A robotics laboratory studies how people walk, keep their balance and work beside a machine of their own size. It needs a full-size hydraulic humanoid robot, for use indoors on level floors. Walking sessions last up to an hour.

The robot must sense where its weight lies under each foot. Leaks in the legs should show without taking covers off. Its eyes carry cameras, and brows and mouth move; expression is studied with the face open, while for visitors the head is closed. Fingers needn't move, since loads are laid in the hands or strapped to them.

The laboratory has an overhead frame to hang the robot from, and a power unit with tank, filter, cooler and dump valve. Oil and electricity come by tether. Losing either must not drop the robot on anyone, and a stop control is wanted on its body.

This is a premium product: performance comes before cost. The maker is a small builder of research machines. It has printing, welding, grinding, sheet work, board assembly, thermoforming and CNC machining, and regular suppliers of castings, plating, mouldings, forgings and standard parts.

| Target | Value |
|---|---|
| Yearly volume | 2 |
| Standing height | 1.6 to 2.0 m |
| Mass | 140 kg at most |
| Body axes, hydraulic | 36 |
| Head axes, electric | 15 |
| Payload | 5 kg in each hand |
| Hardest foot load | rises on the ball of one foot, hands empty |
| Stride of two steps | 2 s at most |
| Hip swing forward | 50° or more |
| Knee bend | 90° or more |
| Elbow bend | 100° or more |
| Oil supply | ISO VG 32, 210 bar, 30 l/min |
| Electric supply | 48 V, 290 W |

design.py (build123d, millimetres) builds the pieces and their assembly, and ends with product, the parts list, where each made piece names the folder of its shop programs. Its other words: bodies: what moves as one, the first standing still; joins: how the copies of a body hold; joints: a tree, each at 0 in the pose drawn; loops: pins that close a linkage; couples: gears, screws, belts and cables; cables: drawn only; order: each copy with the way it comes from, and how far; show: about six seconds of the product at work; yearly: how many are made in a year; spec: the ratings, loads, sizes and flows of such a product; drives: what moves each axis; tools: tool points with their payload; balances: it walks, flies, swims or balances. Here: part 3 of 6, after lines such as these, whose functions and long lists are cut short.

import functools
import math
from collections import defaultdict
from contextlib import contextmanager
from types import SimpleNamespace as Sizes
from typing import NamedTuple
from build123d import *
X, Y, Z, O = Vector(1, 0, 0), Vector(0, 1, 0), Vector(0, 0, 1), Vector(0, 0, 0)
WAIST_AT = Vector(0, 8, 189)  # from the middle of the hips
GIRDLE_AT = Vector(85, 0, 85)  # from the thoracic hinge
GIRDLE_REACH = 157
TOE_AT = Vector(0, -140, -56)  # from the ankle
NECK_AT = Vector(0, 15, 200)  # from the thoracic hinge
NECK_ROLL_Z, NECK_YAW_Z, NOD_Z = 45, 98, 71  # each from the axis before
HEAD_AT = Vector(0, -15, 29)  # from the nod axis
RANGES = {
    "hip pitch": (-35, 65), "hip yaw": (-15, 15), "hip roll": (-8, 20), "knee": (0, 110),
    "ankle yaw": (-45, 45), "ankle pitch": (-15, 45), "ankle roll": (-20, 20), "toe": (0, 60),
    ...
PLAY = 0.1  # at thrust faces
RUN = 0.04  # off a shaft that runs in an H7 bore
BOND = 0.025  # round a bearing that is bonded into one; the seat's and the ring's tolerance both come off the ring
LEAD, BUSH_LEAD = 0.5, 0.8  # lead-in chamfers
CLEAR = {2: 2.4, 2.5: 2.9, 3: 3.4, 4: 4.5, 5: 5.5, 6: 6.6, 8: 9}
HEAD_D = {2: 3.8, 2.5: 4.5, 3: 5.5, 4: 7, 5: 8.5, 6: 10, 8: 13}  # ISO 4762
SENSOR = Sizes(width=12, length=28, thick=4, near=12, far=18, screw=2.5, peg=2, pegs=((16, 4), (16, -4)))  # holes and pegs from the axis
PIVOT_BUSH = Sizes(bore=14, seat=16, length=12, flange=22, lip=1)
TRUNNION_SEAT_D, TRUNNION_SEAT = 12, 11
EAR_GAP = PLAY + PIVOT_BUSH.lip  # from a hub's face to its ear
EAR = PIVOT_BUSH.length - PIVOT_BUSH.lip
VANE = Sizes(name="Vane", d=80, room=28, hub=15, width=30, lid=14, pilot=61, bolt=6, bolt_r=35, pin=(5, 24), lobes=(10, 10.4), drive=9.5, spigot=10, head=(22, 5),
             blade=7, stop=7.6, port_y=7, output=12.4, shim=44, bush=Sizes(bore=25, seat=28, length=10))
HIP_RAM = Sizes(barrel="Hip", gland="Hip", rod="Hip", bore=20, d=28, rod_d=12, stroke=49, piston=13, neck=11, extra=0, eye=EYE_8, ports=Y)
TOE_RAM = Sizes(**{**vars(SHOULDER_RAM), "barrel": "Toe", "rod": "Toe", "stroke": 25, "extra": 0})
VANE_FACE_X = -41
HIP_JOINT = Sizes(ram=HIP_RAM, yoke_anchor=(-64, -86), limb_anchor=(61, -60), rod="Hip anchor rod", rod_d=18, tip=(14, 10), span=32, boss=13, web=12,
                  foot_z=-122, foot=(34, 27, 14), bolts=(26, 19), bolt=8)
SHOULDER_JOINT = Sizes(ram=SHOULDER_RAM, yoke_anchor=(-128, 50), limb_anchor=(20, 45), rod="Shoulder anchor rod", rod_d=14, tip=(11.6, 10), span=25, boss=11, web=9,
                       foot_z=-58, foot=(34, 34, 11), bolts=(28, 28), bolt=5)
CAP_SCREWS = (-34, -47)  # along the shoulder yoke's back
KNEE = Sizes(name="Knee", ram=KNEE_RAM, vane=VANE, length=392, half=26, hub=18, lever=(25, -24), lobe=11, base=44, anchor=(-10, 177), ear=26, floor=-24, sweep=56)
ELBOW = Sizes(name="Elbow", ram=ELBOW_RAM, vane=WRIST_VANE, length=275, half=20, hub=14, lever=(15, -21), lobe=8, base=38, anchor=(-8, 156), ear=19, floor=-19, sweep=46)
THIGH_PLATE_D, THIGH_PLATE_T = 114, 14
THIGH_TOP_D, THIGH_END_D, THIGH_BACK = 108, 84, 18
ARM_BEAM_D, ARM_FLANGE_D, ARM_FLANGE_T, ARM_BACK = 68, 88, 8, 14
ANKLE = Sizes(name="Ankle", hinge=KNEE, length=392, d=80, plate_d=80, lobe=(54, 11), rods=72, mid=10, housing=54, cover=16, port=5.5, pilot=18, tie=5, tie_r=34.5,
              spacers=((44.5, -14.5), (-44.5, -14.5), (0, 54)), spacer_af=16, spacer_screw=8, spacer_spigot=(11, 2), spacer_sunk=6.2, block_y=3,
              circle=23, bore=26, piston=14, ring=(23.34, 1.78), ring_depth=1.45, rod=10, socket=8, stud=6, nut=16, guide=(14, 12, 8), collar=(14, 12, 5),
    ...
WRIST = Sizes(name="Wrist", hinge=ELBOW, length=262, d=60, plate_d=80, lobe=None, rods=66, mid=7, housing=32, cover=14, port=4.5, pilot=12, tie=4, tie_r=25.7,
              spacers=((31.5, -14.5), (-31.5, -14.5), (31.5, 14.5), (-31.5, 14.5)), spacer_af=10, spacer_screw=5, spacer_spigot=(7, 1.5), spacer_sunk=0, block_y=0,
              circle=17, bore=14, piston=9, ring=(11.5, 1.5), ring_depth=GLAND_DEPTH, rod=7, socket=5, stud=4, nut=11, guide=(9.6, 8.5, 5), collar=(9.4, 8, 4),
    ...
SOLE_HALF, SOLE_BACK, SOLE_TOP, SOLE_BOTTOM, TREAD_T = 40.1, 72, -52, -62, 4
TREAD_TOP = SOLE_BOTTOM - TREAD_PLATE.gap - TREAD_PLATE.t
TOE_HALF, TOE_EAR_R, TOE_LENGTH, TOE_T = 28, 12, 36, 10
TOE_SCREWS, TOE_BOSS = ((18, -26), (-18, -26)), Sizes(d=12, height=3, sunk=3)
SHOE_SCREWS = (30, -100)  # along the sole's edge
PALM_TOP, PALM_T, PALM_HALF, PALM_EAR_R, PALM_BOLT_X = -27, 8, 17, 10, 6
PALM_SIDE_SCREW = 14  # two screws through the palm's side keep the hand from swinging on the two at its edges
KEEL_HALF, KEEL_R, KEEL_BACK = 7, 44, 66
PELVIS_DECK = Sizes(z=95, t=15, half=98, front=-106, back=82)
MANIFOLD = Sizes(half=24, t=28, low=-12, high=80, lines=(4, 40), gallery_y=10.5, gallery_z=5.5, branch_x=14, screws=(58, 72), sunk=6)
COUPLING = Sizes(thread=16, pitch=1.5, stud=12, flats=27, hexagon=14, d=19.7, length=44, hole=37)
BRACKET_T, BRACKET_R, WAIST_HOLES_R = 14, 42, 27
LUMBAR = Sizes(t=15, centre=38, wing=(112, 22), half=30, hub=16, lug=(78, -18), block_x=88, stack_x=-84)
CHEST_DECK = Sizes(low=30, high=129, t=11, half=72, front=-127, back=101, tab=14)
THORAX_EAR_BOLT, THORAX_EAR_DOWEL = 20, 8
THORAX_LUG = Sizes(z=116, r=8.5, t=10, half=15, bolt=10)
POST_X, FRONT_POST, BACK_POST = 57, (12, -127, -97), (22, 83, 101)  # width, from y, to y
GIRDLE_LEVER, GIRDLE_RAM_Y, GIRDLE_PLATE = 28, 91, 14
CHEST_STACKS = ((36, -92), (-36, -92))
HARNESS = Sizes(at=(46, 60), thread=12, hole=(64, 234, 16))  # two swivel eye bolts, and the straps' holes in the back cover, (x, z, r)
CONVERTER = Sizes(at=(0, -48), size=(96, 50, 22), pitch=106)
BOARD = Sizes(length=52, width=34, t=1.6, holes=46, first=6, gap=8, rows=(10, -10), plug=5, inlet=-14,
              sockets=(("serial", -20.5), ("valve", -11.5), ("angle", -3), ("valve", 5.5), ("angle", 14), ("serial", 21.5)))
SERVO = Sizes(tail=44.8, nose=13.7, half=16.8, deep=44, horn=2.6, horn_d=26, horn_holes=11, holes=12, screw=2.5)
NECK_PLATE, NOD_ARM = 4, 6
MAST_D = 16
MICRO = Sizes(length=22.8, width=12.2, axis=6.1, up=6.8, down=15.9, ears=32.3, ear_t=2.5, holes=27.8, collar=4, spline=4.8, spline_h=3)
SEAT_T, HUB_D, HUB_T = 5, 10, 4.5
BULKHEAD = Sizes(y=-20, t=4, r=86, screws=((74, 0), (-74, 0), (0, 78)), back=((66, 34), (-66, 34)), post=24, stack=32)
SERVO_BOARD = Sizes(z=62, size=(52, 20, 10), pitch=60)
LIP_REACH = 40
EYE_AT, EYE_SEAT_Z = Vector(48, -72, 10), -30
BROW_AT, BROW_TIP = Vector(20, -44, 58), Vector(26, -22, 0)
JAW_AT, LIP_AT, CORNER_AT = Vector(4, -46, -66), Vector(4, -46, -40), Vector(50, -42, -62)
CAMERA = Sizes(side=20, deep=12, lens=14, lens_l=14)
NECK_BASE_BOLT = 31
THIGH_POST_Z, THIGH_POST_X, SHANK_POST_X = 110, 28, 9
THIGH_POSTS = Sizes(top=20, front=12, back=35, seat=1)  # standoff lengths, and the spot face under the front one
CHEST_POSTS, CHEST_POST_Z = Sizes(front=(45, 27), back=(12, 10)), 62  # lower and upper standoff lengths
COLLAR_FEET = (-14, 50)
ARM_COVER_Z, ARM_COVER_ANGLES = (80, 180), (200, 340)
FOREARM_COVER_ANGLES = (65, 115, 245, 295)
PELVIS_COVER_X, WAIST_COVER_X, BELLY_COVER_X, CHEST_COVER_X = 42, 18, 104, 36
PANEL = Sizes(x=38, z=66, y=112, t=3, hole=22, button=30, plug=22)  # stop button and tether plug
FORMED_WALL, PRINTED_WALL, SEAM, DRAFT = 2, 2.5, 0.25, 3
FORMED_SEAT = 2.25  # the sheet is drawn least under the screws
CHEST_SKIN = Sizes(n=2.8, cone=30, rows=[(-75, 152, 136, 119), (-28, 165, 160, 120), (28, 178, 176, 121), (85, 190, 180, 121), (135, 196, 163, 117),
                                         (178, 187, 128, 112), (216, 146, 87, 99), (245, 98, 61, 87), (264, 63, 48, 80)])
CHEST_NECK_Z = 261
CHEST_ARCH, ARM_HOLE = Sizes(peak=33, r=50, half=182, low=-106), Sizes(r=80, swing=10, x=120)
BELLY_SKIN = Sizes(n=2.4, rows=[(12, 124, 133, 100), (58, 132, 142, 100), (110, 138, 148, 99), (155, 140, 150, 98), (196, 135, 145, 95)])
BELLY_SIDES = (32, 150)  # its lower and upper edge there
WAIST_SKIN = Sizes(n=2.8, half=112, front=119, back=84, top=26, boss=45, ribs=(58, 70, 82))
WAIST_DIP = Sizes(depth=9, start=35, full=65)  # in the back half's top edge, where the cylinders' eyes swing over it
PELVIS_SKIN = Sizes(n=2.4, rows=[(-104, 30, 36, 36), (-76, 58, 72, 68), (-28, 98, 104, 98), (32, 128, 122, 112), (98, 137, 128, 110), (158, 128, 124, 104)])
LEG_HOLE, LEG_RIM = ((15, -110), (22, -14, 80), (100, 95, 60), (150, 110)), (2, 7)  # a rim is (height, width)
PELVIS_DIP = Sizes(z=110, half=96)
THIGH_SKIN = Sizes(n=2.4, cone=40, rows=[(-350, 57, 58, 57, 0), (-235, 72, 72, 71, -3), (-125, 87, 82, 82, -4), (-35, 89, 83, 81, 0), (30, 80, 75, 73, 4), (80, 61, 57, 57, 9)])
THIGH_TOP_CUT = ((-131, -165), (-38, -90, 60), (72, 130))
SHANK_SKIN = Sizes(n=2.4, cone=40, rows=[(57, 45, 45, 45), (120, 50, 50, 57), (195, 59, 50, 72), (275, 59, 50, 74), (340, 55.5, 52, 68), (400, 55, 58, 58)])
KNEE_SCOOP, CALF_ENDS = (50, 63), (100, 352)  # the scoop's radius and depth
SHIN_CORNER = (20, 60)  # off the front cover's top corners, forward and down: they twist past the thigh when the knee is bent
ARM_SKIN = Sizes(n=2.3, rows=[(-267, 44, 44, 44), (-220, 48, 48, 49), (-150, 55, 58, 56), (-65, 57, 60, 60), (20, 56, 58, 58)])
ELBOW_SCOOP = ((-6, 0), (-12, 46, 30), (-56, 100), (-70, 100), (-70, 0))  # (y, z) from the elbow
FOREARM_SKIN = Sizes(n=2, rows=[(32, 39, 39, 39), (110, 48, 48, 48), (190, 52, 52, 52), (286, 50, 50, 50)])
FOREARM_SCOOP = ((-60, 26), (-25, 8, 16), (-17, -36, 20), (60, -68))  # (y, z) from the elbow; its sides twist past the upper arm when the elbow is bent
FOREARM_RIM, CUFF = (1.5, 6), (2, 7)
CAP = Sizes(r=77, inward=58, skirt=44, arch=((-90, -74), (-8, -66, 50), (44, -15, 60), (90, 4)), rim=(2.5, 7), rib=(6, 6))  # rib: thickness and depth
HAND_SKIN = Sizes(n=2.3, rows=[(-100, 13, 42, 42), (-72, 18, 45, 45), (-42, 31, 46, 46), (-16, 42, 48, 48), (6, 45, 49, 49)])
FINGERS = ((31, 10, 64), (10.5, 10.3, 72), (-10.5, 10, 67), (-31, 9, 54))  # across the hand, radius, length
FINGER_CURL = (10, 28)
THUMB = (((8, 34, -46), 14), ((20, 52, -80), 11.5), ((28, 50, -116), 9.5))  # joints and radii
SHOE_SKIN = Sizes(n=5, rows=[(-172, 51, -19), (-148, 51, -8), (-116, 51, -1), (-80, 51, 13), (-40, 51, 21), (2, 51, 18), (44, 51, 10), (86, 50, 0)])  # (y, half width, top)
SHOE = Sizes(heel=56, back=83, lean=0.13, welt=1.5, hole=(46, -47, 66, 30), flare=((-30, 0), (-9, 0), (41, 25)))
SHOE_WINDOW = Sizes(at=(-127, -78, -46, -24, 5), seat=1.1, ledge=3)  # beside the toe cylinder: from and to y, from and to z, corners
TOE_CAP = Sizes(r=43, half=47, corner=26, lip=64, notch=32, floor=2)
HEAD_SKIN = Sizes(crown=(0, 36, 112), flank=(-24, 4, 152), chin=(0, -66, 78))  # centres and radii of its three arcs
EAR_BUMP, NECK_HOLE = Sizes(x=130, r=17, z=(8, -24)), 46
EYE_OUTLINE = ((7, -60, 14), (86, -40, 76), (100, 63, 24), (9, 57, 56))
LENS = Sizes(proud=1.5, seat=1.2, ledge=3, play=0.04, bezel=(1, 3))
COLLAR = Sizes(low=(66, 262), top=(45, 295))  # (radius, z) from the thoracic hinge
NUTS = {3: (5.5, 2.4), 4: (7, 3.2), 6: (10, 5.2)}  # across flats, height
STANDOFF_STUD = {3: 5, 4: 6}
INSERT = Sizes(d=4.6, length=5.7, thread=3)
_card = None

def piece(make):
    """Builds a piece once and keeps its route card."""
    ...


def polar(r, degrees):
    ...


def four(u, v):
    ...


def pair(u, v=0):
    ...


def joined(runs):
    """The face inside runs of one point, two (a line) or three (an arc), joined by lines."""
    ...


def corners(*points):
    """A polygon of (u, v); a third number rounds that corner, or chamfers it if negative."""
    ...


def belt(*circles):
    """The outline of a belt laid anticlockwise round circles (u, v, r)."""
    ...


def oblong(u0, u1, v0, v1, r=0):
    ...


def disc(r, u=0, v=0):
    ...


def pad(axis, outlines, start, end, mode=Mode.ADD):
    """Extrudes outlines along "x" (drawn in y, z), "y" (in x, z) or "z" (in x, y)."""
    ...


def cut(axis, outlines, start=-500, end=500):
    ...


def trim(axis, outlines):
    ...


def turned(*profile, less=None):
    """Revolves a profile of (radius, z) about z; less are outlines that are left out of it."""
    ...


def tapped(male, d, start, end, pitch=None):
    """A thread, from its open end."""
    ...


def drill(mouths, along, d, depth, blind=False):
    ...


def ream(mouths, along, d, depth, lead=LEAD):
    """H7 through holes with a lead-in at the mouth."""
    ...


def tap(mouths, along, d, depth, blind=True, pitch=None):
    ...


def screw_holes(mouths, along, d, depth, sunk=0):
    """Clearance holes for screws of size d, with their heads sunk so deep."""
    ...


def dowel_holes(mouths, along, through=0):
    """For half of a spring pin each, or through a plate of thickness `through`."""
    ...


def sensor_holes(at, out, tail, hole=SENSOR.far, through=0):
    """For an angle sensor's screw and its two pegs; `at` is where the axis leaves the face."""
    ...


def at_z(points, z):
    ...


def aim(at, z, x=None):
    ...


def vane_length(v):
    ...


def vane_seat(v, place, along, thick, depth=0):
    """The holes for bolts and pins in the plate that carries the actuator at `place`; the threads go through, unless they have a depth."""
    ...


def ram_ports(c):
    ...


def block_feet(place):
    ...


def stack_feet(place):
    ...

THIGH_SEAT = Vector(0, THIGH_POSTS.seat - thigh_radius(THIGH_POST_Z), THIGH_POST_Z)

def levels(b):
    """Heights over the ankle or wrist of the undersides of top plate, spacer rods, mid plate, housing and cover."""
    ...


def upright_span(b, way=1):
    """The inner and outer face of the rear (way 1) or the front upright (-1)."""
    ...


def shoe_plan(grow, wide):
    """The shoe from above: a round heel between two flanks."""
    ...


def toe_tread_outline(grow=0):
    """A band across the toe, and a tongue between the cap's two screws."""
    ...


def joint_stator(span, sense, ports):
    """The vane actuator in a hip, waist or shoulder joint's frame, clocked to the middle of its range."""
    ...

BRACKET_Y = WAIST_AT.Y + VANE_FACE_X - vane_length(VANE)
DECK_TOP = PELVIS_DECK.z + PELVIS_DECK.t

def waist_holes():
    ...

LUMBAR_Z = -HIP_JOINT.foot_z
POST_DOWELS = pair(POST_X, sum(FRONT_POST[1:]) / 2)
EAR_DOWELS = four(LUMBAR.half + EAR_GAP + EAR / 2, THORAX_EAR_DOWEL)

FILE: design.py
def post_bolts():
    front = [(side * POST_X, FRONT_POST[k] + inset) for side in (1, -1) for k, inset in ((1, 7), (2, -7))]
    return front + [(side * POST_X + u, sum(BACK_POST[1:]) / 2) for side in (1, -1) for u in (5.5, -5.5)]


def both_sides(points):
    return [(side * x, y) for x, y in points for side in (1, -1)]


def chest_deck(z):
    d = CHEST_DECK
    half = [(d.half, d.front, 6), (d.half, -32, 8.2), (GIRDLE_AT.X + d.tab, -d.tab + 2, d.tab), (GIRDLE_AT.X + d.tab, d.tab - 2, d.tab), (d.half, 32, 8.2), (d.half, d.back, 3)]
    pad("z", corners(*half, *[(-point[0], *point[1:]) for point in half[::-1]]), z, z + d.t)


def chest_deck_holes(z, way):
    """way points into the chest from the deck's outer face at z."""
    ream(at_z(pair(GIRDLE_AT.X), z + way.Z * CHEST_DECK.t), -way, PIVOT_BUSH.seat, CHEST_DECK.t, BUSH_LEAD)
    screw_holes(at_z(post_bolts(), z), way, 5, CHEST_DECK.t)
    dowel_holes(at_z(POST_DOWELS, z), way, CHEST_DECK.t)


@piece
def make_lower_deck():
    d, top = CHEST_DECK, CHEST_DECK.low + CHEST_DECK.t
    with BuildPart() as deck:
        chest_deck(d.low)
        cut("z", oblong(-24, 24, LUMBAR.lug[0] - 22, 200, 8.2))  # the thoracic cylinder passes here
        chest_deck_holes(d.low, Z)
        screw_holes(at_z(four(LUMBAR.half + EAR_GAP + EAR / 2, THORAX_EAR_BOLT), top), -Z, 6, d.t, 6.2)
        dowel_holes(at_z(EAR_DOWELS, top), -Z, d.t)
    return deck.part


CHEST_TOP = CHEST_DECK.high + CHEST_DECK.t
CHEST_STACK_PLACES = [Pos(x, y, CHEST_TOP) * Rot(0, 0, 180 * (x < 0)) for x, y in CHEST_STACKS]  # each with its supply socket clear of the post's screws


LUG_X = HIP_RAM.eye.inner / 2 + PLAY + THORAX_LUG.t / 2


def lug_bolts():
    return [(x, LUMBAR.lug[0] + y) for x, y in four(LUG_X, THORAX_LUG.bolt)]


@piece
def make_thorax_lug():
    """Two of these hang the thoracic cylinder under the upper deck."""
    lug, top = THORAX_LUG, CHEST_DECK.high - THORAX_LUG.z
    with BuildPart() as ear:
        pad("x", belt((0, 0, lug.r), (lug.half, 0, 0), (lug.half, top, 0), (-lug.half, top, 0), (-lug.half, 0, 0)), -lug.t / 2, lug.t / 2)
        ream([X * lug.t / 2], -X, HIP_RAM.eye.pin, lug.t, 0.3)
        tap([(0, side * lug.bolt, top) for side in (1, -1)], -Z, 5, 9)
    return ear.part


@piece
def make_upper_deck():
    d = CHEST_DECK
    with BuildPart() as deck:
        chest_deck(d.high)
        cut("z", [oblong(side * 46, side * 64, -16, 36, 6.2) for side in (1, -1)])  # ways for leads
        chest_deck_holes(CHEST_TOP, -Z)
        screw_holes(at_z(lug_bolts(), CHEST_TOP), -Z, 5, d.t)
        tap([foot for place in CHEST_STACK_PLACES for foot in stack_feet(place)], -Z, 3, 7)
        tap([(side * CONVERTER.pitch / 2, CONVERTER.at[1], CHEST_TOP) for side in (1, -1)], -Z, 3, 7)
        for side in (1, -1):
            sensor_holes((side * GIRDLE_AT.X, 0, CHEST_TOP), Z, X * -side, SENSOR.near)
        tap([(side * NECK_BASE_BOLT, NECK_AT.Y, CHEST_TOP) for side in (1, -1)], -Z, 5, d.t, blind=False)
        tap([(0, y, CHEST_TOP) for y in COLLAR_FEET], -Z, 3, 7)
        tap(at_z(pair(*HARNESS.at), CHEST_TOP), -Z, HARNESS.thread, d.t, blind=False)
        for edge, way in ((d.front, Y), (d.back, -Y)):
            tap([(side * CHEST_COVER_X, edge, d.high + d.t / 2) for side in (1, -1)], way, 4, 7)
    return deck.part


POST_HEIGHT = CHEST_DECK.high - CHEST_DECK.low - CHEST_DECK.t
CHEST_BLOCK = aim((FRONT_POST[0] / 2, 0, 0), X, Y)  # from the middle of a front post


@piece
def make_front_post():
    half, deep = FRONT_POST[0] / 2, (FRONT_POST[2] - FRONT_POST[1]) / 2
    with BuildPart() as post:
        pad("x", oblong(-deep, deep, -POST_HEIGHT / 2, POST_HEIGHT / 2), -half, half)
        screw_holes([foot - X * 2 * half for foot in block_feet(CHEST_BLOCK)], X, 4, 2 * half)
        for way in (1, -1):
            tap([(0, u * (deep - 7), way * POST_HEIGHT / 2) for u in (1, -1)], Z * -way, 5, 11)
            tap([(0, way * deep, CHEST_POST_Z - GIRDLE_AT.Z)], Y * -way, 4, 7)
            dowel_holes([Z * way * POST_HEIGHT / 2], Z * -way)
    return post.part


@piece
def make_back_post():
    half, deep, gap = BACK_POST[0] / 2, (BACK_POST[2] - BACK_POST[1]) / 2, (TOE_RAM.eye.inner + 2 * PLAY) / 2
    with BuildPart() as post:
        pad("y", oblong(-half, half, -POST_HEIGHT / 2, POST_HEIGHT / 2), -deep, deep)
        cut("y", oblong(-gap, gap, -14, 14, 3.05))
        tap([(0, deep, CHEST_POST_Z - GIRDLE_AT.Z)], -Y, 4, 7)
        ream([(half, GIRDLE_RAM_Y - sum(BACK_POST[1:]) / 2, 0)], -X, TOE_RAM.eye.pin, 2 * half, 0.3)
        for way in (1, -1):
            tap([(u, 0, way * POST_HEIGHT / 2) for u in (5.5, -5.5)], Z * -way, 5, 11)
    return post.part


GIRDLE_HALF = POST_HEIGHT / 2 - EAR_GAP


@piece
def make_girdle():
    """From its upright hinge, x outward; it is drilled for the left and the right shoulder."""
    face, gap = GIRDLE_REACH + VANE_FACE_X - vane_length(VANE), (TOE_RAM.eye.ball + 2 * PLAY) / 2
    with BuildPart() as girdle:
        pad("z", disc(13), -GIRDLE_HALF, GIRDLE_HALF)
        pad("z", oblong(0, face - GIRDLE_PLATE, -13, 13), -27, 27)
        pad("z", belt((-GIRDLE_LEVER, 0, 8), (0, 0, 13)), -12, 12)
        pad("x", disc(VANE.d / 2), face - GIRDLE_PLATE, face)
        cut("y", oblong(-60, -15, -gap, gap, 3.2))
        cut("x", belt((0, 0, 12), (0, -16, 13)), face - 8, face)  # room for the pitch sensor
        cut("x", oblong(-4, 4, -50, 0), face - 5, face)  # and for its lead
        for way in (1, -1):
            ream([Z * way * GIRDLE_HALF], Z * -way, TRUNNION_SEAT_D, GIRDLE_HALF)
            vane_seat(VANE, Pos(GIRDLE_REACH, 0, 0) * joint_stator(RANGES["shoulder pitch"], way, -Z), -X, GIRDLE_PLATE)
        ream([(-GIRDLE_LEVER, 0, 12)], -Z, TOE_RAM.eye.pin, 24, 0.3)
    return girdle.part


@piece
def make_board():
    with BuildPart() as board:
        pad("z", oblong(-BOARD.length / 2, BOARD.length / 2, -BOARD.width / 2, BOARD.width / 2, 2), 0, BOARD.t)
        cut("z", [disc(1.6, side * BOARD.holes / 2) for side in (1, -1)])
    return board.part


# ---------------------------------------------------------------- neck and face; a servo's frame has z along its output and its tail toward -x

HORN_Z = SERVO.deep / 2 + SERVO.horn
PITCH_SERVO, ROLL_SERVO, YAW_SERVO, NOD_SERVO = aim(O, X, Z), aim(O, Y, -Z), aim(Z * HORN_Z, -Z, -Y), aim(O, X, -Y)
MICRO_TOP = MICRO.up + MICRO.collar + MICRO.spline_h
MICRO_MIDDLE = MICRO.axis - MICRO.length / 2
HUB_TOP = MICRO_TOP + 2
EYE_SERVO = aim(X * -6, X, -Y)
LIP_SERVO = aim(O, X, -Y)
CORNER_SERVO = aim(O, -Y, Z)
HEAD_STACK = aim((0, BULKHEAD.y, BULKHEAD.stack), Y, X)
HEAD_INSERTS = [*stack_feet(HEAD_STACK), *[Vector(side * SERVO_BOARD.pitch / 2, BULKHEAD.y, SERVO_BOARD.z) for side in (1, -1)]]


def pan_servo(side):
    return aim((side * EYE_AT.X, 0, EYE_SEAT_Z), Z, X * side)


def brow_servo(side):
    return aim(O, X * side, Z)


def mirrored(at, side):
    return Vector(side * at.X, at.Y, at.Z)


def horn_holes(place):
    return [(place * Pos(*polar(SERVO.horn_holes, 90 * k), HORN_Z)).position for k in range(4)]


def tail_holes(place):
    return [(place * Pos(-SERVO.tail, u, v)).position for u, v in four(SERVO.holes, SERVO.holes)]


@piece
def make_neck_base():
    low, top = CHEST_TOP - NECK_AT.Z, -SERVO.tail
    with BuildPart() as base:
        pad("z", oblong(-NECK_BASE_BOLT - 7, NECK_BASE_BOLT + 7, -SERVO.half - 2, SERVO.half + 2, 4), low, top)
        screw_holes([hole + Z * (low - top) for hole in tail_holes(PITCH_SERVO)], Z, SERVO.screw, top - low, top - low - NECK_PLATE)
        screw_holes([(side * NECK_BASE_BOLT, 0, top) for side in (1, -1)], -Z, 5, top - low, 5.2)
    return base.part


@piece
def make_neck_bracket():
    out, r = HORN_Z + NECK_PLATE, SERVO.horn_d / 2 + 2
    with BuildPart() as bracket:
        pad("x", belt((0, 0, r), (out, NECK_ROLL_Z - r, 0), (out, NECK_ROLL_Z + r, 0), (8, NECK_ROLL_Z + r, 0)), HORN_Z, out)
        pad("y", belt((0, NECK_ROLL_Z, r), (out, NECK_ROLL_Z - r, 0), (out, NECK_ROLL_Z + r, 0)), HORN_Z, out)
        screw_holes([hole + X * NECK_PLATE for hole in horn_holes(PITCH_SERVO)], -X, SERVO.screw, NECK_PLATE)
        screw_holes([hole + Y * NECK_PLATE for hole in horn_holes(Pos(Z * NECK_ROLL_Z) * ROLL_SERVO)], -Y, SERVO.screw, NECK_PLATE)
    return bracket.part


@piece
def make_neck_mast():
    low, top, r = SERVO.tail, NECK_YAW_Z, MAST_D / 2
    with BuildPart() as mast:
        turned((4, low, -LEAD), (21, low, -LEAD), (21, low + NECK_PLATE, -LEAD), (r, low + NECK_PLATE), (r, top - NECK_PLATE),
               (14, top - NECK_PLATE, -LEAD), (14, top, -LEAD), (4, top, -LEAD))
        screw_holes([hole + Z * NECK_PLATE for hole in tail_holes(ROLL_SERVO)], -Z, SERVO.screw, NECK_PLATE)
        screw_holes(horn_holes(Pos(Z * top) * YAW_SERVO), -Z, SERVO.screw, NECK_PLATE)
        drill([hole + Z * (low - top) for hole in horn_holes(Pos(Z * top) * YAW_SERVO)], Z, 5, NECK_PLATE)  # lets the horn's screws and the driver through
    return mast.part


@piece
def make_nod_link():
    with BuildPart() as link:
        pad("y", oblong(-SERVO.half, SERVO.half, HORN_Z - SERVO.half, NOD_Z + SERVO.half, 4), SERVO.tail, SERVO.tail + NECK_PLATE)
        holes = tail_holes(YAW_SERVO) + tail_holes(Pos(Z * NOD_Z) * NOD_SERVO)
        screw_holes([hole + Y * NECK_PLATE for hole in holes], -Y, SERVO.screw, NECK_PLATE)
    return link.part


def ear_holes():
    return [(MICRO_MIDDLE + side * MICRO.holes / 2, 0) for side in (1, -1)]


def servo_seats(places):
    """A plate under the ears of each micro servo, with its window and pilot holes."""
    with Locations(*[place * Pos(MICRO_MIDDLE, 0, -SEAT_T / 2) for place in places]):
        Box(MICRO.ears + 4, MICRO.width + 6, SEAT_T)
    with Locations(*[place * Pos(MICRO_MIDDLE, 0, -MICRO.down / 2) for place in places]):
        Box(MICRO.length + 0.6, MICRO.width + 0.6, MICRO.down + 1, mode=Mode.SUBTRACT)
    with Locations(*[place * Pos(u, v, -SEAT_T / 2) for place in places for u, v in ear_holes()]):
        Cylinder(0.8, SEAT_T + 4, mode=Mode.SUBTRACT)


def servo_hub(place):
    """A hub that goes on a micro servo's spline."""
    with Locations(place * Pos(0, 0, HUB_TOP - HUB_T / 2)):
        Cylinder(HUB_D / 2, HUB_T)
        Cylinder(CLEAR[2] / 2, 2 * HUB_T, mode=Mode.SUBTRACT)
    with Locations(place * Pos(0, 0, MICRO_TOP - 2)):
        Cylinder(MICRO.spline / 2, 4, mode=Mode.SUBTRACT)


@piece
def make_skull_frame():
    """From the head's centre: a bulkhead with seats for seven of the face servos, and an arm to the nod servo's horn."""
    b, nod, front = BULKHEAD, -HEAD_AT, BULKHEAD.y - BULKHEAD.t
    with BuildPart() as frame:
        pad("y", disc(b.r), front, b.y)
        cut("y", [disc(13, side * 38, z) for side in (1, -1) for z in (8, -28)])  # ways for the leads
        pad("y", [disc(5, x, z) for x, z in b.back], b.y, b.y + b.post)
        pad("y", [disc(4.5, foot.X, foot.Z) for foot in HEAD_INSERTS], front - 3, front)
        pad("x", belt((nod.Y, nod.Z, 16), (b.y, nod.Z + 22, 0), (b.y, nod.Z - 22, 0)), HORN_Z, HORN_Z + NOD_ARM)
        pad("x", oblong(EYE_AT.Y + 22, front, EYE_AT.Z - 9, EYE_AT.Z + 9), -6 - SEAT_T, -6)
        for side in (1, -1):
            pad("x", oblong(BROW_AT.Y + 8, front, BROW_AT.Z - 20, BROW_AT.Z + 10), side * BROW_AT.X, side * (BROW_AT.X - SEAT_T))
            for u in (7, -9):
                pad("y", oblong(side * (CORNER_AT.X + u), side * (CORNER_AT.X + u + 2), CORNER_AT.Z - 6, CORNER_AT.Z + 12), CORNER_AT.Y + SEAT_T, front)
        servo_seats([Pos(0, EYE_AT.Y, EYE_AT.Z) * EYE_SERVO, Pos(JAW_AT) * LIP_SERVO, Pos(LIP_AT) * LIP_SERVO,
                     *[Pos(mirrored(BROW_AT, side)) * brow_servo(side) for side in (1, -1)],
                     *[Pos(mirrored(CORNER_AT, side)) * CORNER_SERVO for side in (1, -1)]])
        cut("x", [disc(CLEAR[SERVO.screw] / 2, hole.Y, hole.Z) for hole in horn_holes(Pos(nod) * NOD_SERVO)], HORN_Z, HORN_Z + NOD_ARM)
        cut("y", [disc(CLEAR[3] / 2, x, z) for x, z in b.screws], front, b.y)
        cut("y", [disc(1.15, x, z) for x, z in b.back], front, b.y + b.post)
        cut("y", [disc(INSERT.d / 2, foot.X, foot.Z) for foot in HEAD_INSERTS], front - 3, b.y)
    return frame.part


@piece
def make_eye_bar():
    with BuildPart() as bar:
        pad("x", oblong(-4, 4, EYE_SEAT_Z - SEAT_T, -3), HUB_TOP - HUB_T - 6, HUB_TOP - 6)
        pad("z", oblong(20 - EYE_AT.X, EYE_AT.X - 20, -5, 5), EYE_SEAT_Z - SEAT_T, EYE_SEAT_Z)
        servo_seats([pan_servo(side) for side in (1, -1)])
        servo_hub(EYE_SERVO)
    return bar.part


@piece
def make_camera_mount():
    """In its servo's frame; the camera looks along -y."""
    back = CAMERA.deep / 2
    with BuildPart() as mount:
        pad("z", oblong(-5, 5, 3, back + 3), HUB_TOP - 3, HUB_TOP)
        pad("y", oblong(-CAMERA.side / 2, CAMERA.side / 2, HUB_TOP - 3, CAMERA.side / 2 - EYE_SEAT_Z, 2), back, back + 3)
        servo_hub(Location())
    return mount.part


@piece
def make_brow_arm(side):
    with BuildPart() as arm:
        pad("x", oblong(BROW_TIP.Y, -3, -5, 5), side * (HUB_TOP - HUB_T), side * HUB_TOP)
        pad("y", oblong(side * (HUB_TOP - HUB_T), side * (BROW_TIP.X - 8), -5, 5), BROW_TIP.Y, BROW_TIP.Y + SEAT_T)
        servo_seats([Pos(mirrored(BROW_TIP, side)) * CORNER_SERVO])
        servo_hub(brow_servo(side))
    return arm.part


@piece
def make_face_bar():
    """A brow or a lip corner, in its servo's frame."""
    with BuildPart() as bar:
        pad("z", belt((0, -18, 2), (0, 0, 4), (0, 18, 2), (0, 0, 4)), HUB_TOP - 2, HUB_TOP)
        servo_hub(Location())
    return bar.part


@piece
def make_lip_lever():
    """The jaw or the upper lip, from its hinge."""
    with BuildPart() as lip:
        pad("x", oblong(-LIP_REACH, -3, -3, 3), HUB_TOP - HUB_T, HUB_TOP)
        pad("z", oblong(-24 - LIP_AT.X, 24 - LIP_AT.X, -LIP_REACH - 4, 2 - LIP_REACH, 3), -3, 3)
        servo_hub(LIP_SERVO)
    return lip.part


# ---------------------------------------------------------------- covers; way is -1 for a front half and 1 for a back half

def quadrant(centre, u, v, n, lean=0):
    """A quarter of a section, from centre + u to centre + v; n says how full it is, and lean gives it draft along v."""
    k = (2 ** (-1 / n) - 0.5) / 0.375
    return Edge.make_bezier(centre + u, centre + u + v * k - u.normalized() * (k * v.length * lean), centre + v + u * k, centre + v)


def section(z, half, front, back, shift, n, lean=0):
    return Face(Wire([quadrant(Vector(shift, 0, z), X * across, Y * deep, n, lean) for across in (half, -half) for deep in (-front, back)]))


def slope(rows, k, i):
    """How fast size i grows at row k, by the parabola through that row and its neighbours."""
    a, b, c = rows[min(max(k - 1, 0), len(rows) - 3):][:3]
    first, second = (b[i] - a[i]) / (b[0] - a[0]), (c[i] - b[i]) / (c[0] - b[0])
    return first + (second - first) * (2 * rows[k][0] - a[0] - b[0]) / (c[0] - a[0])


def inset(rows, wall, count):
    """Rows that lie `wall` inside, square to the skin; the first `count` sizes of a row are measured from its middle."""
    return [[row[0], *[row[i] - wall * math.hypot(1, slope(rows, k, i)) for i in range(1, count + 1)], *row[count + 1:]] for k, row in enumerate(rows)]


def refined(form):
    """A skin with one more row between each two, which keeps a wall even where the skin turns fast."""
    rows = form.rows[:1]
    for k, (a, b) in enumerate(zip(form.rows, form.rows[1:])):
        rows += [[(a[i] + b[i]) / 2 + (b[0] - a[0]) * (slope(form.rows, k, i) - slope(form.rows, k + 1, i)) / 8 for i in range(len(a))], b]
    return Sizes(**{**vars(form), "rows": rows})


def skin(form, wall=0, side=1, draft=0, floor=False):
    """Lofts a skin or, with `wall`, the room inside it, which runs out past the open ends."""
    rows = inset(form.rows, wall, 3)
    if wall:
        rows[0][0] += wall if floor else -0.2
        rows[-1][0] += 0.2
    loft([section(*row[:4], side * sum(row[4:]), form.n, math.tan(math.radians(draft))) for row in rows])


class Seat(NamedTuple):
    """Where a cover rests on a standoff or a frame, the way out from there, and the screw's size."""
    at: Vector
    out: Vector
    d: float


def recesses(seats, wall, inside, cone):
    """Sinks a cone (formed) or a well (printed) down to each seat; two close seats share a cone."""
    shared = cone and (seats[0].at - seats[1].at).length < 30
    for at, out, d in [seats[0]._replace(at=(seats[0].at + seats[1].at) / 2)] if shared else seats:
        r, floor = HEAD_D[d] / 2 + (2 if cone else 0.8) + ((at - seats[0].at).length if shared else 0), 0 if inside else FORMED_SEAT if cone else wall
        r += (wall * math.tan(math.radians(cone / 2)) if cone else 1.8) * inside
        profile = corners((0, floor), (r, floor), (r + 30 / math.tan(math.radians(cone)), floor + 30), (0, floor + 30)) if cone else oblong(0, r, floor, 200)
        add(aim(at, out) * Solid.revolve(Plane.XZ * profile, 360, Axis.Z), mode=Mode.SUBTRACT)


def room(shape, seats, wall, cone=0):
    with BuildPart(mode=Mode.PRIVATE) as inside:
        shape(wall)
        recesses(seats, wall, True, cone)
    return inside.part


def shell(shape, seats, wall=PRINTED_WALL, cone=0):
    """shape(0) less shape(wall), with a recess and a hole at each seat."""
    shape(0)
    recesses(seats, wall, False, cone)
    add(room(shape, seats, wall, cone), mode=Mode.SUBTRACT)
    _card.seats = seats
    for at, out, d in seats:
        add(aim(at - out, out) * Solid.make_cylinder(CLEAR[d] / 2, wall + 2), mode=Mode.SUBTRACT)


def rim(shape, proud, axis, band):
    """Raises the skin that lies within a band, seen along an axis."""
    with BuildPart():
        shape(-proud)
        trim(axis, band)
        add(room(shape, [], 1), mode=Mode.SUBTRACT)


def keep_half(way):
    cut("z", oblong(-300, 300, way * SEAM, -way * 300))


def formed_half(form, seats, way, side=1):
    shell(lambda wall: skin(form, wall, side, DRAFT), seats, FORMED_WALL, form.cone)
    keep_half(way)


def chest_posts(way):
    """The feet of the standoffs, and their lengths."""
    d = CHEST_DECK
    edge, lengths = (d.front, CHEST_POSTS.front) if way < 0 else (d.back, CHEST_POSTS.back)
    return [(Vector(side * x, edge, z), length) for x, z, length in zip((POST_X, CHEST_COVER_X), (CHEST_POST_Z, d.high + d.t / 2), lengths) for side in (1, -1)]


def thigh_posts(way):
    top, down = (Vector(0, way * THIGH_PLATE_D / 2, HIP_JOINT.foot_z - THIGH_PLATE_T / 2), THIGH_POSTS.top), Z * -KNEE.length
    if way < 0:
        return [top, (THIGH_SEAT + down, THIGH_POSTS.front)]
    return [top, *[(Vector(side * THIGH_POST_X, THIGH_BACK, THIGH_POST_Z) + down, THIGH_POSTS.back) for side in (1, -1)]]


def on_posts(posts, way):
    return [Seat(foot + Y * way * length, Y * way, 4) for foot, length in posts]


def chest_arch():
    a = CHEST_ARCH
    return corners((-a.half, a.low), (a.half, a.low), (0, a.peak, a.r))


def strap_holes():
    x, z, r = HARNESS.hole
    return [disc(r, side * x, z) for side in (1, -1)]


def arm_hole():
    return belt(*[(side * ARM_HOLE.swing, GIRDLE_AT.Z, ARM_HOLE.r) for side in (1, -1)])


@piece
def make_chest_cover(way):
    with BuildPart() as cover:
        formed_half(refined(CHEST_SKIN), on_posts(chest_posts(way), way), way)
        cut("y", oblong(-100, 100, CHEST_NECK_Z, 300))
        if way < 0:
            cut("y", chest_arch())
        else:
            cut("y", strap_holes())
        for side in (1, -1):
            cut("x", arm_hole(), side * ARM_HOLE.x, side * 300)
    return cover.part


def thigh_top_cut(side):
    points = [*THIGH_TOP_CUT, (THIGH_TOP_CUT[0][0], THIGH_TOP_CUT[-1][1])]
    return corners(*[(side * point[0], *point[1:]) for point in points][::side])


def knee_scoop(edge, way):
    r, deep = KNEE_SCOOP
    return belt((0, edge + way * (deep - r), r), (0, edge - way * r, r + 3))


@piece
def make_thigh_cover(side, way):
    with BuildPart() as cover:
        formed_half(THIGH_SKIN, on_posts(thigh_posts(way), way), way, side)
        cut("y", thigh_top_cut(side))
        if way > 0:
            cut("y", knee_scoop(THIGH_SKIN.rows[0][0], 1))
    return cover.part


def shank_seats(way):
    z = levels(ANKLE)
    if way < 0:
        return [Seat(Vector(0, -ANKLE.plate_d / 2, height), -Y, 4) for height in (z.plate + VANE.output / 2, z.mid + ANKLE.mid / 2)]
    return [Seat(Vector(side * SHANK_POST_X, sum(ANKLE.lobe) - 2, z.mid + ANKLE.mid / 2), Y, 4) for side in (1, -1)]


def shin_corner():
    top, (forward, down) = SHANK_SKIN.rows[-1][0], SHIN_CORNER
    return corners((forward, top - 2 * down), (forward, top + down), (-2 * forward, top + down))


@piece
def make_shank_cover(way):
    with BuildPart() as cover:
        formed_half(SHANK_SKIN, shank_seats(way), way)
        if way > 0:
            trim("y", oblong(-100, 100, *CALF_ENDS))
            cut("y", knee_scoop(CALF_ENDS[1], -1))
        else:
            cut("x", shin_corner())
    return cover.part


def belly_seats(way):
    return [Seat(Vector(side * BELLY_COVER_X, way * LUMBAR.wing[1], LUMBAR_Z + LUMBAR.t / 2), Y * way, 4) for side in (1, -1)]


@piece
def make_belly_cover(way):
    (low, high), bottom, top = BELLY_SIDES, BELLY_SKIN.rows[0][0], BELLY_SKIN.rows[-1][0] if way < 0 else BELLY_SIDES[1]
    with BuildPart() as cover:
        shell(lambda wall: skin(BELLY_SKIN, wall), belly_seats(way))
        keep_half(way)
        half = [(70, low - 4, 60), (150, low + 2), (150, high - 4), (100, high, 30), (42, top - 1, 30)]
        trim("y", corners((0, bottom - 4, 90), *half, *[(-point[0], *point[1:]) for point in half[::-1]]))
    return cover.part


def waist_seats(way):
    if way > 0:
        return [Seat(Vector(side * WAIST_COVER_X, PELVIS_DECK.back, PELVIS_DECK.z + PELVIS_DECK.t / 2), Y, 4) for side in (1, -1)]
    return [Seat(Vector(x, BRACKET_Y - BRACKET_T, z), -Y, 4) for x, z in waist_holes()]


@piece
def make_waist_cover(way):
    """In the pelvis's frame: half a ring. The front half has ribs, and a round boss in front of the roll actuator."""
    w, face, top = WAIST_SKIN, BRACKET_Y - BRACKET_T, WAIST_AT.Z + WAIST_SKIN.top

    def band(wall, mode=Mode.ADD):
        loft([Pos(0, WAIST_AT.Y) * section(z, w.half - wall, w.front - wall, w.back - wall, 0, w.n) for z in (DECK_TOP + 1, top)], mode=mode)

    with BuildPart() as ring:
        band(-2.5)
        trim("z", [oblong(side * x - 2, side * x + 2, -200, 0) for x in w.ribs for side in (1, -1)])
        band(0)
        band(PRINTED_WALL, Mode.SUBTRACT)
        cut("z", oblong(-300, 300, WAIST_AT.Y + way * SEAM, -way * 300))
        if way < 0:
            pad("y", disc(w.boss, 0, WAIST_AT.Z), face - 7.5, face)
            cut("y", [disc(6.5, x, z) for x, z in waist_holes()], face - 9, face - PRINTED_WALL)
            cut("y", [disc(CLEAR[4] / 2, x, z) for x, z in waist_holes()], face - 9, face)
        else:  # the top edge dips, and two tabs hang behind the deck
            cut("x", corners((WAIST_DIP.start, top), (WAIST_DIP.full, top - WAIST_DIP.depth, 40), (200, top - WAIST_DIP.depth), (200, top)))
            edge, skin_y = PELVIS_DECK.back, WAIST_AT.Y + w.back - 1
            for x, _, z in (seat.at for seat in waist_seats(way)):
                pad("x", corners((edge, z - 6), (edge + PRINTED_WALL, z - 6), (edge + PRINTED_WALL, z + 5), (skin_y, DECK_TOP + 2), (skin_y, DECK_TOP + 18), (edge, DECK_TOP + 6)), x - 7, x + 7)
                cut("y", disc(CLEAR[4] / 2, x, z), edge, edge + PRINTED_WALL)
    return ring.part


def pelvis_seats(way):
    d = PELVIS_DECK
    return [Seat(Vector(side * PELVIS_COVER_X, d.front if way < 0 else d.back, d.z + d.t / 2), Y * way, 4) for side in (1, -1)]


@piece
def make_pelvis_cover(way):
    p, top, (proud, wide) = PANEL, PELVIS_SKIN.rows[-1][0] + 2, LEG_RIM

    def briefs(wall):
        skin(PELVIS_SKIN, wall, floor=wall > 0)

    def leg_holes(grow):
        points = [(x - grow, z + grow * (k > 0), *r) for k, (x, z, *r) in enumerate(LEG_HOLE[:-1])] + [(LEG_HOLE[-1][0], LEG_HOLE[-1][1] + grow)]
        return [corners(*[(side * x, *rest) for x, *rest in (*points, (LEG_HOLE[-1][0], LEG_HOLE[0][1]))][::-side]) for side in (1, -1)]

    with BuildPart() as cover:
        shell(briefs, pelvis_seats(way))
        if way < 0:
            rim(briefs, proud, "y", [hole & oblong(-200, 200, PELVIS_SKIN.rows[1][0], top) for hole in leg_holes(wide)])
        keep_half(way)
        cut("y", leg_holes(0))
        if way < 0:
            cut("y", corners((0, PELVIS_DIP.z, 60), (PELVIS_DIP.half, top), (-PELVIS_DIP.half, top)))
        else:  # one long hole for both oil couplings, and seats for the stop button and the tether's plug
            cut("y", belt(*[(0, z, COUPLING.hole / 2) for z in MANIFOLD.lines]), KEEL_BACK, 200)
            pad("y", [disc(19, side * p.x, p.z) for side in (1, -1)], p.y - 12, p.y)
            cut("y", [disc(16.5, side * p.x, p.z) for side in (1, -1)], p.y - 13, p.y - p.t)
            cut("y", [disc(p.hole / 2 + 0.2, side * p.x, p.z) for side in (1, -1)], p.y - 13, p.y + 5)
    return cover.part


def cap_seats():
    return [Seat(Vector(u, 0, SHOULDER_JOINT.yoke_anchor[1] + SHOULDER_JOINT.boss), Z, 3) for u in CAP_SCREWS]

@piece
def make_shoulder_cap():
    """In the yoke's frame: a dome with a rolled rim where the arm leaves it."""
    c, (proud, wide) = CAP, CAP.rim

    def below(lift):
        return corners((-90, -100), (90, -100), *[(x, z + lift, *r) for x, z, *r in c.arch[::-1]])

    def dome(wall):
        r, inward = c.r - wall, -c.inward - 3 * (wall > 0)
        quarter = [Vector(*polar(r, angle)) for angle in (0, 45, 90)]
        revolve(joined([[Vector(inward, 0)], quarter, [Vector(inward, r)]]), Axis.X, 180)
        pad("z", joined([[Vector(inward, -r)], [Vector(*polar(r, angle)) for angle in (-90, 0, 90)], [Vector(inward, r)]]), -80, 0)

    with BuildPart() as cap:
        shell(dome, cap_seats())
        for at, _, _ in cap_seats():  # ribs brace the screws' wells
            roof = [polar(c.r - PRINTED_WALL / 2, angle) for angle in range(27, 88, 10)]
            rib = [(roof[-1][0], at.Z), (SHOULDER_JOINT.web, at.Z), *[polar(c.r - c.rib[1], angle) for angle in (67, 57, 47)], *roof]
            pad("x", [corners(*[(side * y, z) for y, z in rib][::side]) for side in (1, -1)], at.X - c.rib[0] / 2, at.X + c.rib[0] / 2)
        rim(dome, proud, "y", below(wide))
        cut("y", below(0))
        cut("y", corners((-90, -90), (-c.skirt, -90), (-c.skirt, -14, 20), (-90, 16)))  # clears the arm hole
    return cap.part


def radial_seats(r, angles, z):
    return [Seat(Vector(*polar(r, angle), z), Vector(*polar(1, angle)), 3) for angle in angles]


def arm_seats(way):
    return [seat for z in ARM_COVER_Z for seat in radial_seats(ARM_BEAM_D / 2, [angle + 180 for angle in ARM_COVER_ANGLES], z - ELBOW.length) if seat.at.X * way > 0]


@piece
def make_arm_cover(side, way):
    """The half toward x times way."""
    with BuildPart() as cover:
        shell(lambda wall: skin(ARM_SKIN, wall), arm_seats(way))
        cut("y", corners(*[(side * x, *rest) for x, *rest in ((-70, -56), (-30, -48, 40), (70, 22), (-70, 22))][::side]))
        cut("x", Pos(0, -ELBOW.length) * corners(*ELBOW_SCOOP))
        cut("z", oblong(way * SEAM, -way * 100, -100, 100))
    return cover.part


def forearm_seats(way):
    return [seat for seat in radial_seats(WRIST.plate_d / 2, FOREARM_COVER_ANGLES, levels(WRIST).mid + WRIST.mid / 2) if seat.at.Y * way > 0]


@piece
def make_forearm_cover(way):
    """The front half lies toward +y, where the elbow folds."""
    proud, wide = FOREARM_RIM

    def sleeve(wall):
        skin(FOREARM_SKIN, wall)

    scoop = Pos(0, WRIST.length) * corners(*FOREARM_SCOOP, (FOREARM_SCOOP[-1][0], FOREARM_SCOOP[0][1]))
    with BuildPart() as cover:
        shell(sleeve, forearm_seats(way))
        rim(sleeve, proud, "x", Pos(-wide / 2, -wide) * scoop)
        cut("x", scoop)
        keep_half(way)
    return cover.part


def hand_seats(side):
    """One at each edge, and two on the palm's side."""
    z = PALM_TOP - PALM_T / 2
    return [seat for way in (1, -1) for seat in (Seat(Vector(0, way * upright_span(WRIST)[1], z), Y * way, 3), Seat(Vector(side * PALM_HALF, way * PALM_SIDE_SCREW, z), X * side, 3))]


def digit(*knuckles):
    """A finger through (point, radius): a ball at each knuckle but the first, and tapered bones between."""
    for (a, r), (b, s) in zip(knuckles, knuckles[1:]):
        bone = Vector(b) - Vector(a)
        add(aim(a, bone) * Solid.make_cone(r - 0.3, s - 0.3, bone.length))
        add(aim(b, bone) * Solid.make_sphere(s))


@piece
def make_hand(side):
    """A fixed hand, with its thumb toward y and its palm toward x times side."""
    end, (top, *sizes), (proud, wide) = HAND_SKIN.rows[0][0], HAND_SKIN.rows[-1], CUFF

    def palm(wall):
        skin(HAND_SKIN, wall, floor=True)
        if wall:
            cut("y", oblong(-50, 50, end - 1, PALM_TOP - PALM_T - 8))
        else:  # a bead round the cuff
            loft([section(top - down, *[size + grow for size in sizes], 0, HAND_SKIN.n)
                  for down, grow in ((wide + proud, -proud), (wide - proud, proud), (proud / 2, proud), (0, proud / 2))], ruled=True)

    with BuildPart() as hand:
        digit(*[((side * x, y, z), r) for (x, y, z), r in THUMB])
        for y, r, length in FINGERS:
            knuckles, (first, second) = [Vector(0, y, end + 8)], [Vector(side * math.sin(math.radians(a)), -y / 300, -math.cos(math.radians(a))) for a in FINGER_CURL]
            knuckles += [knuckles[0] + first * 0.55 * length, knuckles[0] + first * 0.55 * length + second * 0.45 * length]
            digit(*zip(knuckles, (r, r - 0.8, r - 2)))
        shell(palm, hand_seats(side))
    return hand.part


def shoe_seats(side):
    return [Seat(Vector(side * SOLE_HALF, y, (SOLE_TOP + SOLE_BOTTOM) / 2), X * side, 3) for y in SHOE_SCREWS]


def shoe_upper(wall):
    low, half = TREAD_TOP - 2, SHOE_SKIN.rows[0][1]
    loft([Face(Wire([*[quadrant(Vector(0, u, low - wall), X * way * w, Z * (top - low + wall), SHOE_SKIN.n) for way in (1, -1)],
                     Edge.make_line((-w, u, low - wall), (w, u, low - wall))])) for u, w, top in inset(SHOE_SKIN.rows, wall, 2)])
    extrude(Pos(0, 0, low - 5) * shoe_plan(-wall, 2 * half).face(), 120, dir=(0, -SHOE.lean, 1), mode=Mode.INTERSECT)
    if not wall:
        pad("z", shoe_plan(SHOE.welt, half + SHOE.welt), low, SOLE_TOP + 2)


def window_outline(grow=0):
    y0, y1, z0, z1, r = SHOE_WINDOW.at
    return oblong(y0 - grow, y1 + grow, z0 - grow, z1 + grow, r + grow)


@piece
def make_shoe_half(side):
    """In the foot's frame: an upper, and a welt round the sole, which ends clear above the tread plate."""
    low, (_, y, z), (across, front, back, r) = TREAD_TOP - 2, TOE_AT, SHOE.hole

    with BuildPart() as shoe:
        shell(shoe_upper, shoe_seats(side))
        loft([Pos(0, 0, height) * oblong(-across - flare, across + flare, front, back + flare, r + flare) for height, flare in SHOE.flare], ruled=True, mode=Mode.SUBTRACT)
        cut("x", corners((y + 14, low - 1), (y + 2, z + 20, 16), (SHOE_SKIN.rows[0][0] + 1, z + 30), (SHOE_SKIN.rows[0][0] + 1, 50), (-210, 50), (-210, low - 1)))
        cut("z", oblong(side * SEAM, -side * 100, -300, 300))
        cut("x", oblong(-300, 300, low - 1, SOLE_BOTTOM))
        cut("x", window_outline(-SHOE_WINDOW.ledge), side * 40, side * 60)
        with BuildPart(mode=Mode.SUBTRACT):  # the window's seat
            pad("x", window_outline(), side * 40, side * 60)
            add(room(shoe_upper, [], SHOE_WINDOW.seat), mode=Mode.SUBTRACT)
    return shoe.part


@piece
def make_shoe_window(side):
    """In the foot's frame; it lies flush in the shoe's side, since the toe cap slides close behind."""
    with BuildPart() as window:
        shoe_upper(0)
        pad("x", window_outline(-LENS.play), side * 40, side * 60, Mode.INTERSECT)
        add(room(shoe_upper, [], SHOE_WINDOW.seat - 2 * LENS.play), mode=Mode.SUBTRACT)
    return window.part


@piece
def make_toe_cap():
    """From the toe's hinge; it is round about it, and slides under the shoe."""
    c, floor, notch = TOE_CAP, -TOE_EAR_R - TOE_CAP.floor, ram_ports(TOE_RAM)[1].X + 1.5

    def drum(wall, mode):
        with BuildSketch() as profile:
            add(corners((wall - c.half, 0), (c.half - wall, 0), (c.half - wall, c.r - wall, c.corner - wall), (wall - c.half, c.r - wall, c.corner - wall)))
        revolve(profile.sketch, Axis.X, mode=mode)

    with BuildPart() as cap:
        drum(0, Mode.ADD)
        with BuildPart(mode=Mode.SUBTRACT):
            drum(PRINTED_WALL, Mode.ADD)
            trim("x", oblong(-60, 60, -TOE_EAR_R, 60))
        trim("x", corners((-60, floor), (-TOE_EAR_R - 2, floor), (-TOE_EAR_R - 2, -TOE_EAR_R), (2, -TOE_EAR_R + 6), (2, 0), polar(60, 180 - c.lip), (-60, 60)))
        cut("z", oblong(-SOLE_HALF - 4.5, SOLE_HALF + 4.5, -TOE_EAR_R - 2, 20), floor, 0)
        cut("z", oblong(-notch, notch, -c.notch, 20, 4), 10, 60)
        cut("z", toe_tread_outline(0.5), floor, -TOE_EAR_R)  # the tread stands out through the floor
        pad("z", [disc(TOE_BOSS.d / 2, x, y) for x, y in TOE_SCREWS], floor, TOE_BOSS.height - TOE_EAR_R)
        cut("z", [disc(HEAD_D[3] / 2 + 0.4, x, y) for x, y in TOE_SCREWS], floor, floor + TOE_BOSS.sunk)
        cut("z", [disc(CLEAR[3] / 2, x, y) for x, y in TOE_SCREWS], floor, TOE_BOSS.height - TOE_EAR_R)
    return cap.part


def egg(wall):
    """The head's skin, or what lies `wall` inside it."""
    h = HEAD_SKIN
    turns = [-90, *[math.degrees(math.atan2(pole[1] - h.flank[1], pole[0] - h.flank[0])) for pole in (h.chin, h.crown)], 90]
    arcs = [[Vector(u, v) + Vector(*polar(r - wall, a + (b - a) * t)) for t in (0, 0.5, 1)] for (u, v, r), a, b in zip((h.chin, h.flank, h.crown), turns, turns[1:])]
    arcs[1][0], arcs[1][2] = arcs[0][2], arcs[2][0]
    return Solid.revolve(Plane.YZ * joined(arcs), 360, Axis.Z).rotate(Axis.Z, 45)


def eye_outline(side, grow=0):
    outline = corners(*[(side * x, z, r) for x, z, r in EYE_OUTLINE][::side])
    return Face(outline.outer_wire().offset_2d(grow)) if grow else outline


def head_seats():
    return [Seat(Vector(x, BULKHEAD.y + BULKHEAD.post, z), Y, 3) for x, z in BULKHEAD.back]


@piece
def make_head_shell(way):
    e, front = EAR_BUMP, BULKHEAD.y - BULKHEAD.t

    def skull(wall):
        add(egg(wall))
        if not wall:
            with BuildPart(mode=Mode.PRIVATE) as ears:
                pad("x", belt(*[(0, z, e.r) for z in e.z]), -e.x, e.x)
                fillet([edge for edge in ears.edges() if abs(edge.center().X) > e.x - 1], 5)
            add(ears.part)

    with BuildPart() as head:
        shell(skull, head_seats() if way > 0 else [])
        cut("z", disc(NECK_HOLE, 0, -HEAD_AT.Y), -200, -100)
        keep_half(way)
        if way < 0:
            with BuildPart():  # a bezel round each eye
                pad("y", [eye_outline(side, LENS.bezel[1]) for side in (1, -1)], -200, 0)
                add(egg(-LENS.bezel[0]), mode=Mode.INTERSECT)
                add(egg(LENS.seat + 0.5), mode=Mode.SUBTRACT)
            cut("y", [eye_outline(side, -LENS.ledge) for side in (1, -1)], -200, 0)
            with BuildPart(mode=Mode.SUBTRACT):  # seats for the lenses
                pad("y", [eye_outline(side) for side in (1, -1)], -200, 0)
                add(egg(LENS.seat), mode=Mode.SUBTRACT)
            with BuildPart():  # lugs for the skull frame
                pad("y", [belt((x, z, 5), (2 * x, 2 * z, 14)) for x, z in BULKHEAD.screws], front - 10, front)
                add(egg(1), mode=Mode.INTERSECT)
            cut("y", [disc(1.15, x, z) for x, z in BULKHEAD.screws], front - 10, front)
    return head.part


@piece
def make_eye_lens(side):
    with BuildPart() as lens:
        add(egg(-LENS.proud))
        pad("y", eye_outline(side, -LENS.play), -200, 0, Mode.INTERSECT)
        add(egg(LENS.seat - 2 * LENS.play), mode=Mode.SUBTRACT)
    return lens.part


@piece
def make_collar():
    """From the neck's axis at the height of the thoracic hinge: a cone on two legs."""
    (wide, low), (narrow, top), wall = COLLAR.low, COLLAR.top, PRINTED_WALL
    with BuildPart() as collar:
        turned((wide - wall, low), (wide, low), (narrow, top), (narrow - wall, top))
        for y in COLLAR_FEET:
            u, way = y - NECK_AT.Y, math.copysign(1, y - NECK_AT.Y)
            pad("x", corners(*[(u - way * 3, CHEST_TOP), (u + way * 8, CHEST_TOP), (u + way * 8, CHEST_TOP + 30), (way * (wide - 7), low - 10), (way * (wide - 6), low + 1), (way * (wide - 2), low + 1),
                               (way * (wide - 8), low + 10), (way * (wide - 12), low - 10), (u + way * 4, CHEST_TOP + 31), (u + way * 4, CHEST_TOP + wall),
                               (u - way * 3, CHEST_TOP + wall)][::int(way)]), -8, 8)
            cut("z", disc(CLEAR[3] / 2, 0, u), CHEST_TOP, CHEST_TOP + wall)
    return collar.part


# ---------------------------------------------------------------- bought parts

@piece
def make_screw(d, length):
    """ISO 4762."""
    with BuildPart() as screw:
        turned((0, -length), (d / 2, -length), (d / 2, 0), (HEAD_D[d] / 2, 0), (HEAD_D[d] / 2, d), (0, d))
        cut("z", corners(*[polar(0.46 * d, 60 * k) for k in range(6)]), d / 2, d)
    return screw.part


@piece
def make_tapping_screw(d, length):
    with BuildPart() as screw:
        turned((0, -length), (d / 2, -length), (d / 2, 0), (0.9 * d, 0), (0.9 * d, 0.7 * d, -0.2 * d), (0, 0.7 * d))
    return screw.part


@piece
def make_pin(d, length):
    with BuildPart() as pin:
        Cylinder(d / 2, length, align=(Align.CENTER, Align.CENTER, Align.MIN))
    return pin.part


@piece
def make_spring_pin(d, length):
    """ISO 8752, as it sits in its hole."""
    with BuildPart() as pin:
        turned((0.3 * d, -length), (d / 2, -length, -0.1 * d), (d / 2, 0, -0.1 * d), (0.3 * d, 0))
        cut("z", oblong(0, d, -0.05 * d, 0.05 * d))
    return pin.part


@piece
def make_set_screw(d, length):
    with BuildPart() as screw:
        Cylinder(d / 2, length, align=(Align.CENTER, Align.CENTER, Align.MAX))
    return screw.part


@piece
def make_nut(d):
    across, height = NUTS[d]
    with BuildPart() as nut:
        with BuildSketch():
            RegularPolygon(across / 2, 6, major_radius=False)
            Circle(d / 2, mode=Mode.SUBTRACT)
        extrude(amount=height)
    return nut.part


def standoff_threads(d, length):
    return [tapped(True, d, Z * -STANDOFF_STUD[d], O), tapped(False, d, Z * length, Z * (length - STANDOFF_STUD[d]))]


@piece
def make_standoff(d, length):
    """Male below, female above."""
    with BuildPart() as standoff:
        with BuildSketch():
            RegularPolygon(NUTS[d][0] / 2, 6, major_radius=False)
        extrude(amount=length)
        pad("z", disc(d / 2), -STANDOFF_STUD[d], 0)
        cut("z", disc(d / 2), length - STANDOFF_STUD[d], length)
    return standoff.part


@piece
def make_insert():
    with BuildPart() as insert:
        pad("z", disc(INSERT.d / 2) - disc(INSERT.thread / 2), -INSERT.length, 0)
    return insert.part


@piece
def make_o_ring(bore, cord):
    with BuildPart() as ring:
        turned(*[((bore + cord) / 2 + u, v, -0.3 * cord) for u, v in four(cord / 2, cord / 2)])  # the round cord has eight sides here
    return ring.part


@piece
def make_flanged_bush(b):
    with BuildPart() as bush:
        turned((b.bore / 2, b.lip - b.length), (b.seat / 2, b.lip - b.length), (b.seat / 2, 0), (b.flange / 2, 0), (b.flange / 2, b.lip), (b.bore / 2, b.lip))
    return bush.part


@piece
def make_plain_bush(b):
    with BuildPart() as bush:
        pad("z", disc(b.seat / 2) - disc(b.bore / 2), -b.length, 0)
    return bush.part


@piece
def make_bearing_ring(eye):
    with BuildPart() as ring:
        pad("x", disc((eye.seat - BOND) / 2), -eye.ring / 2, eye.ring / 2)
        Sphere(eye.sphere / 2 + RUN, rotation=(0, 90, 0), mode=Mode.SUBTRACT)
    return ring.part


@piece
def make_ball(pin, width, d):
    with BuildPart() as ball:
        Sphere(d / 2, rotation=(0, 90, 0))
        if math.hypot(width, pin + 1) > d + 0.5:
            pad("x", disc(pin / 2 + 1), -width / 2, width / 2)  # necks
        pad("x", disc(d) - disc(pin / 2), -width / 2, width / 2, Mode.INTERSECT)
    return ball.part
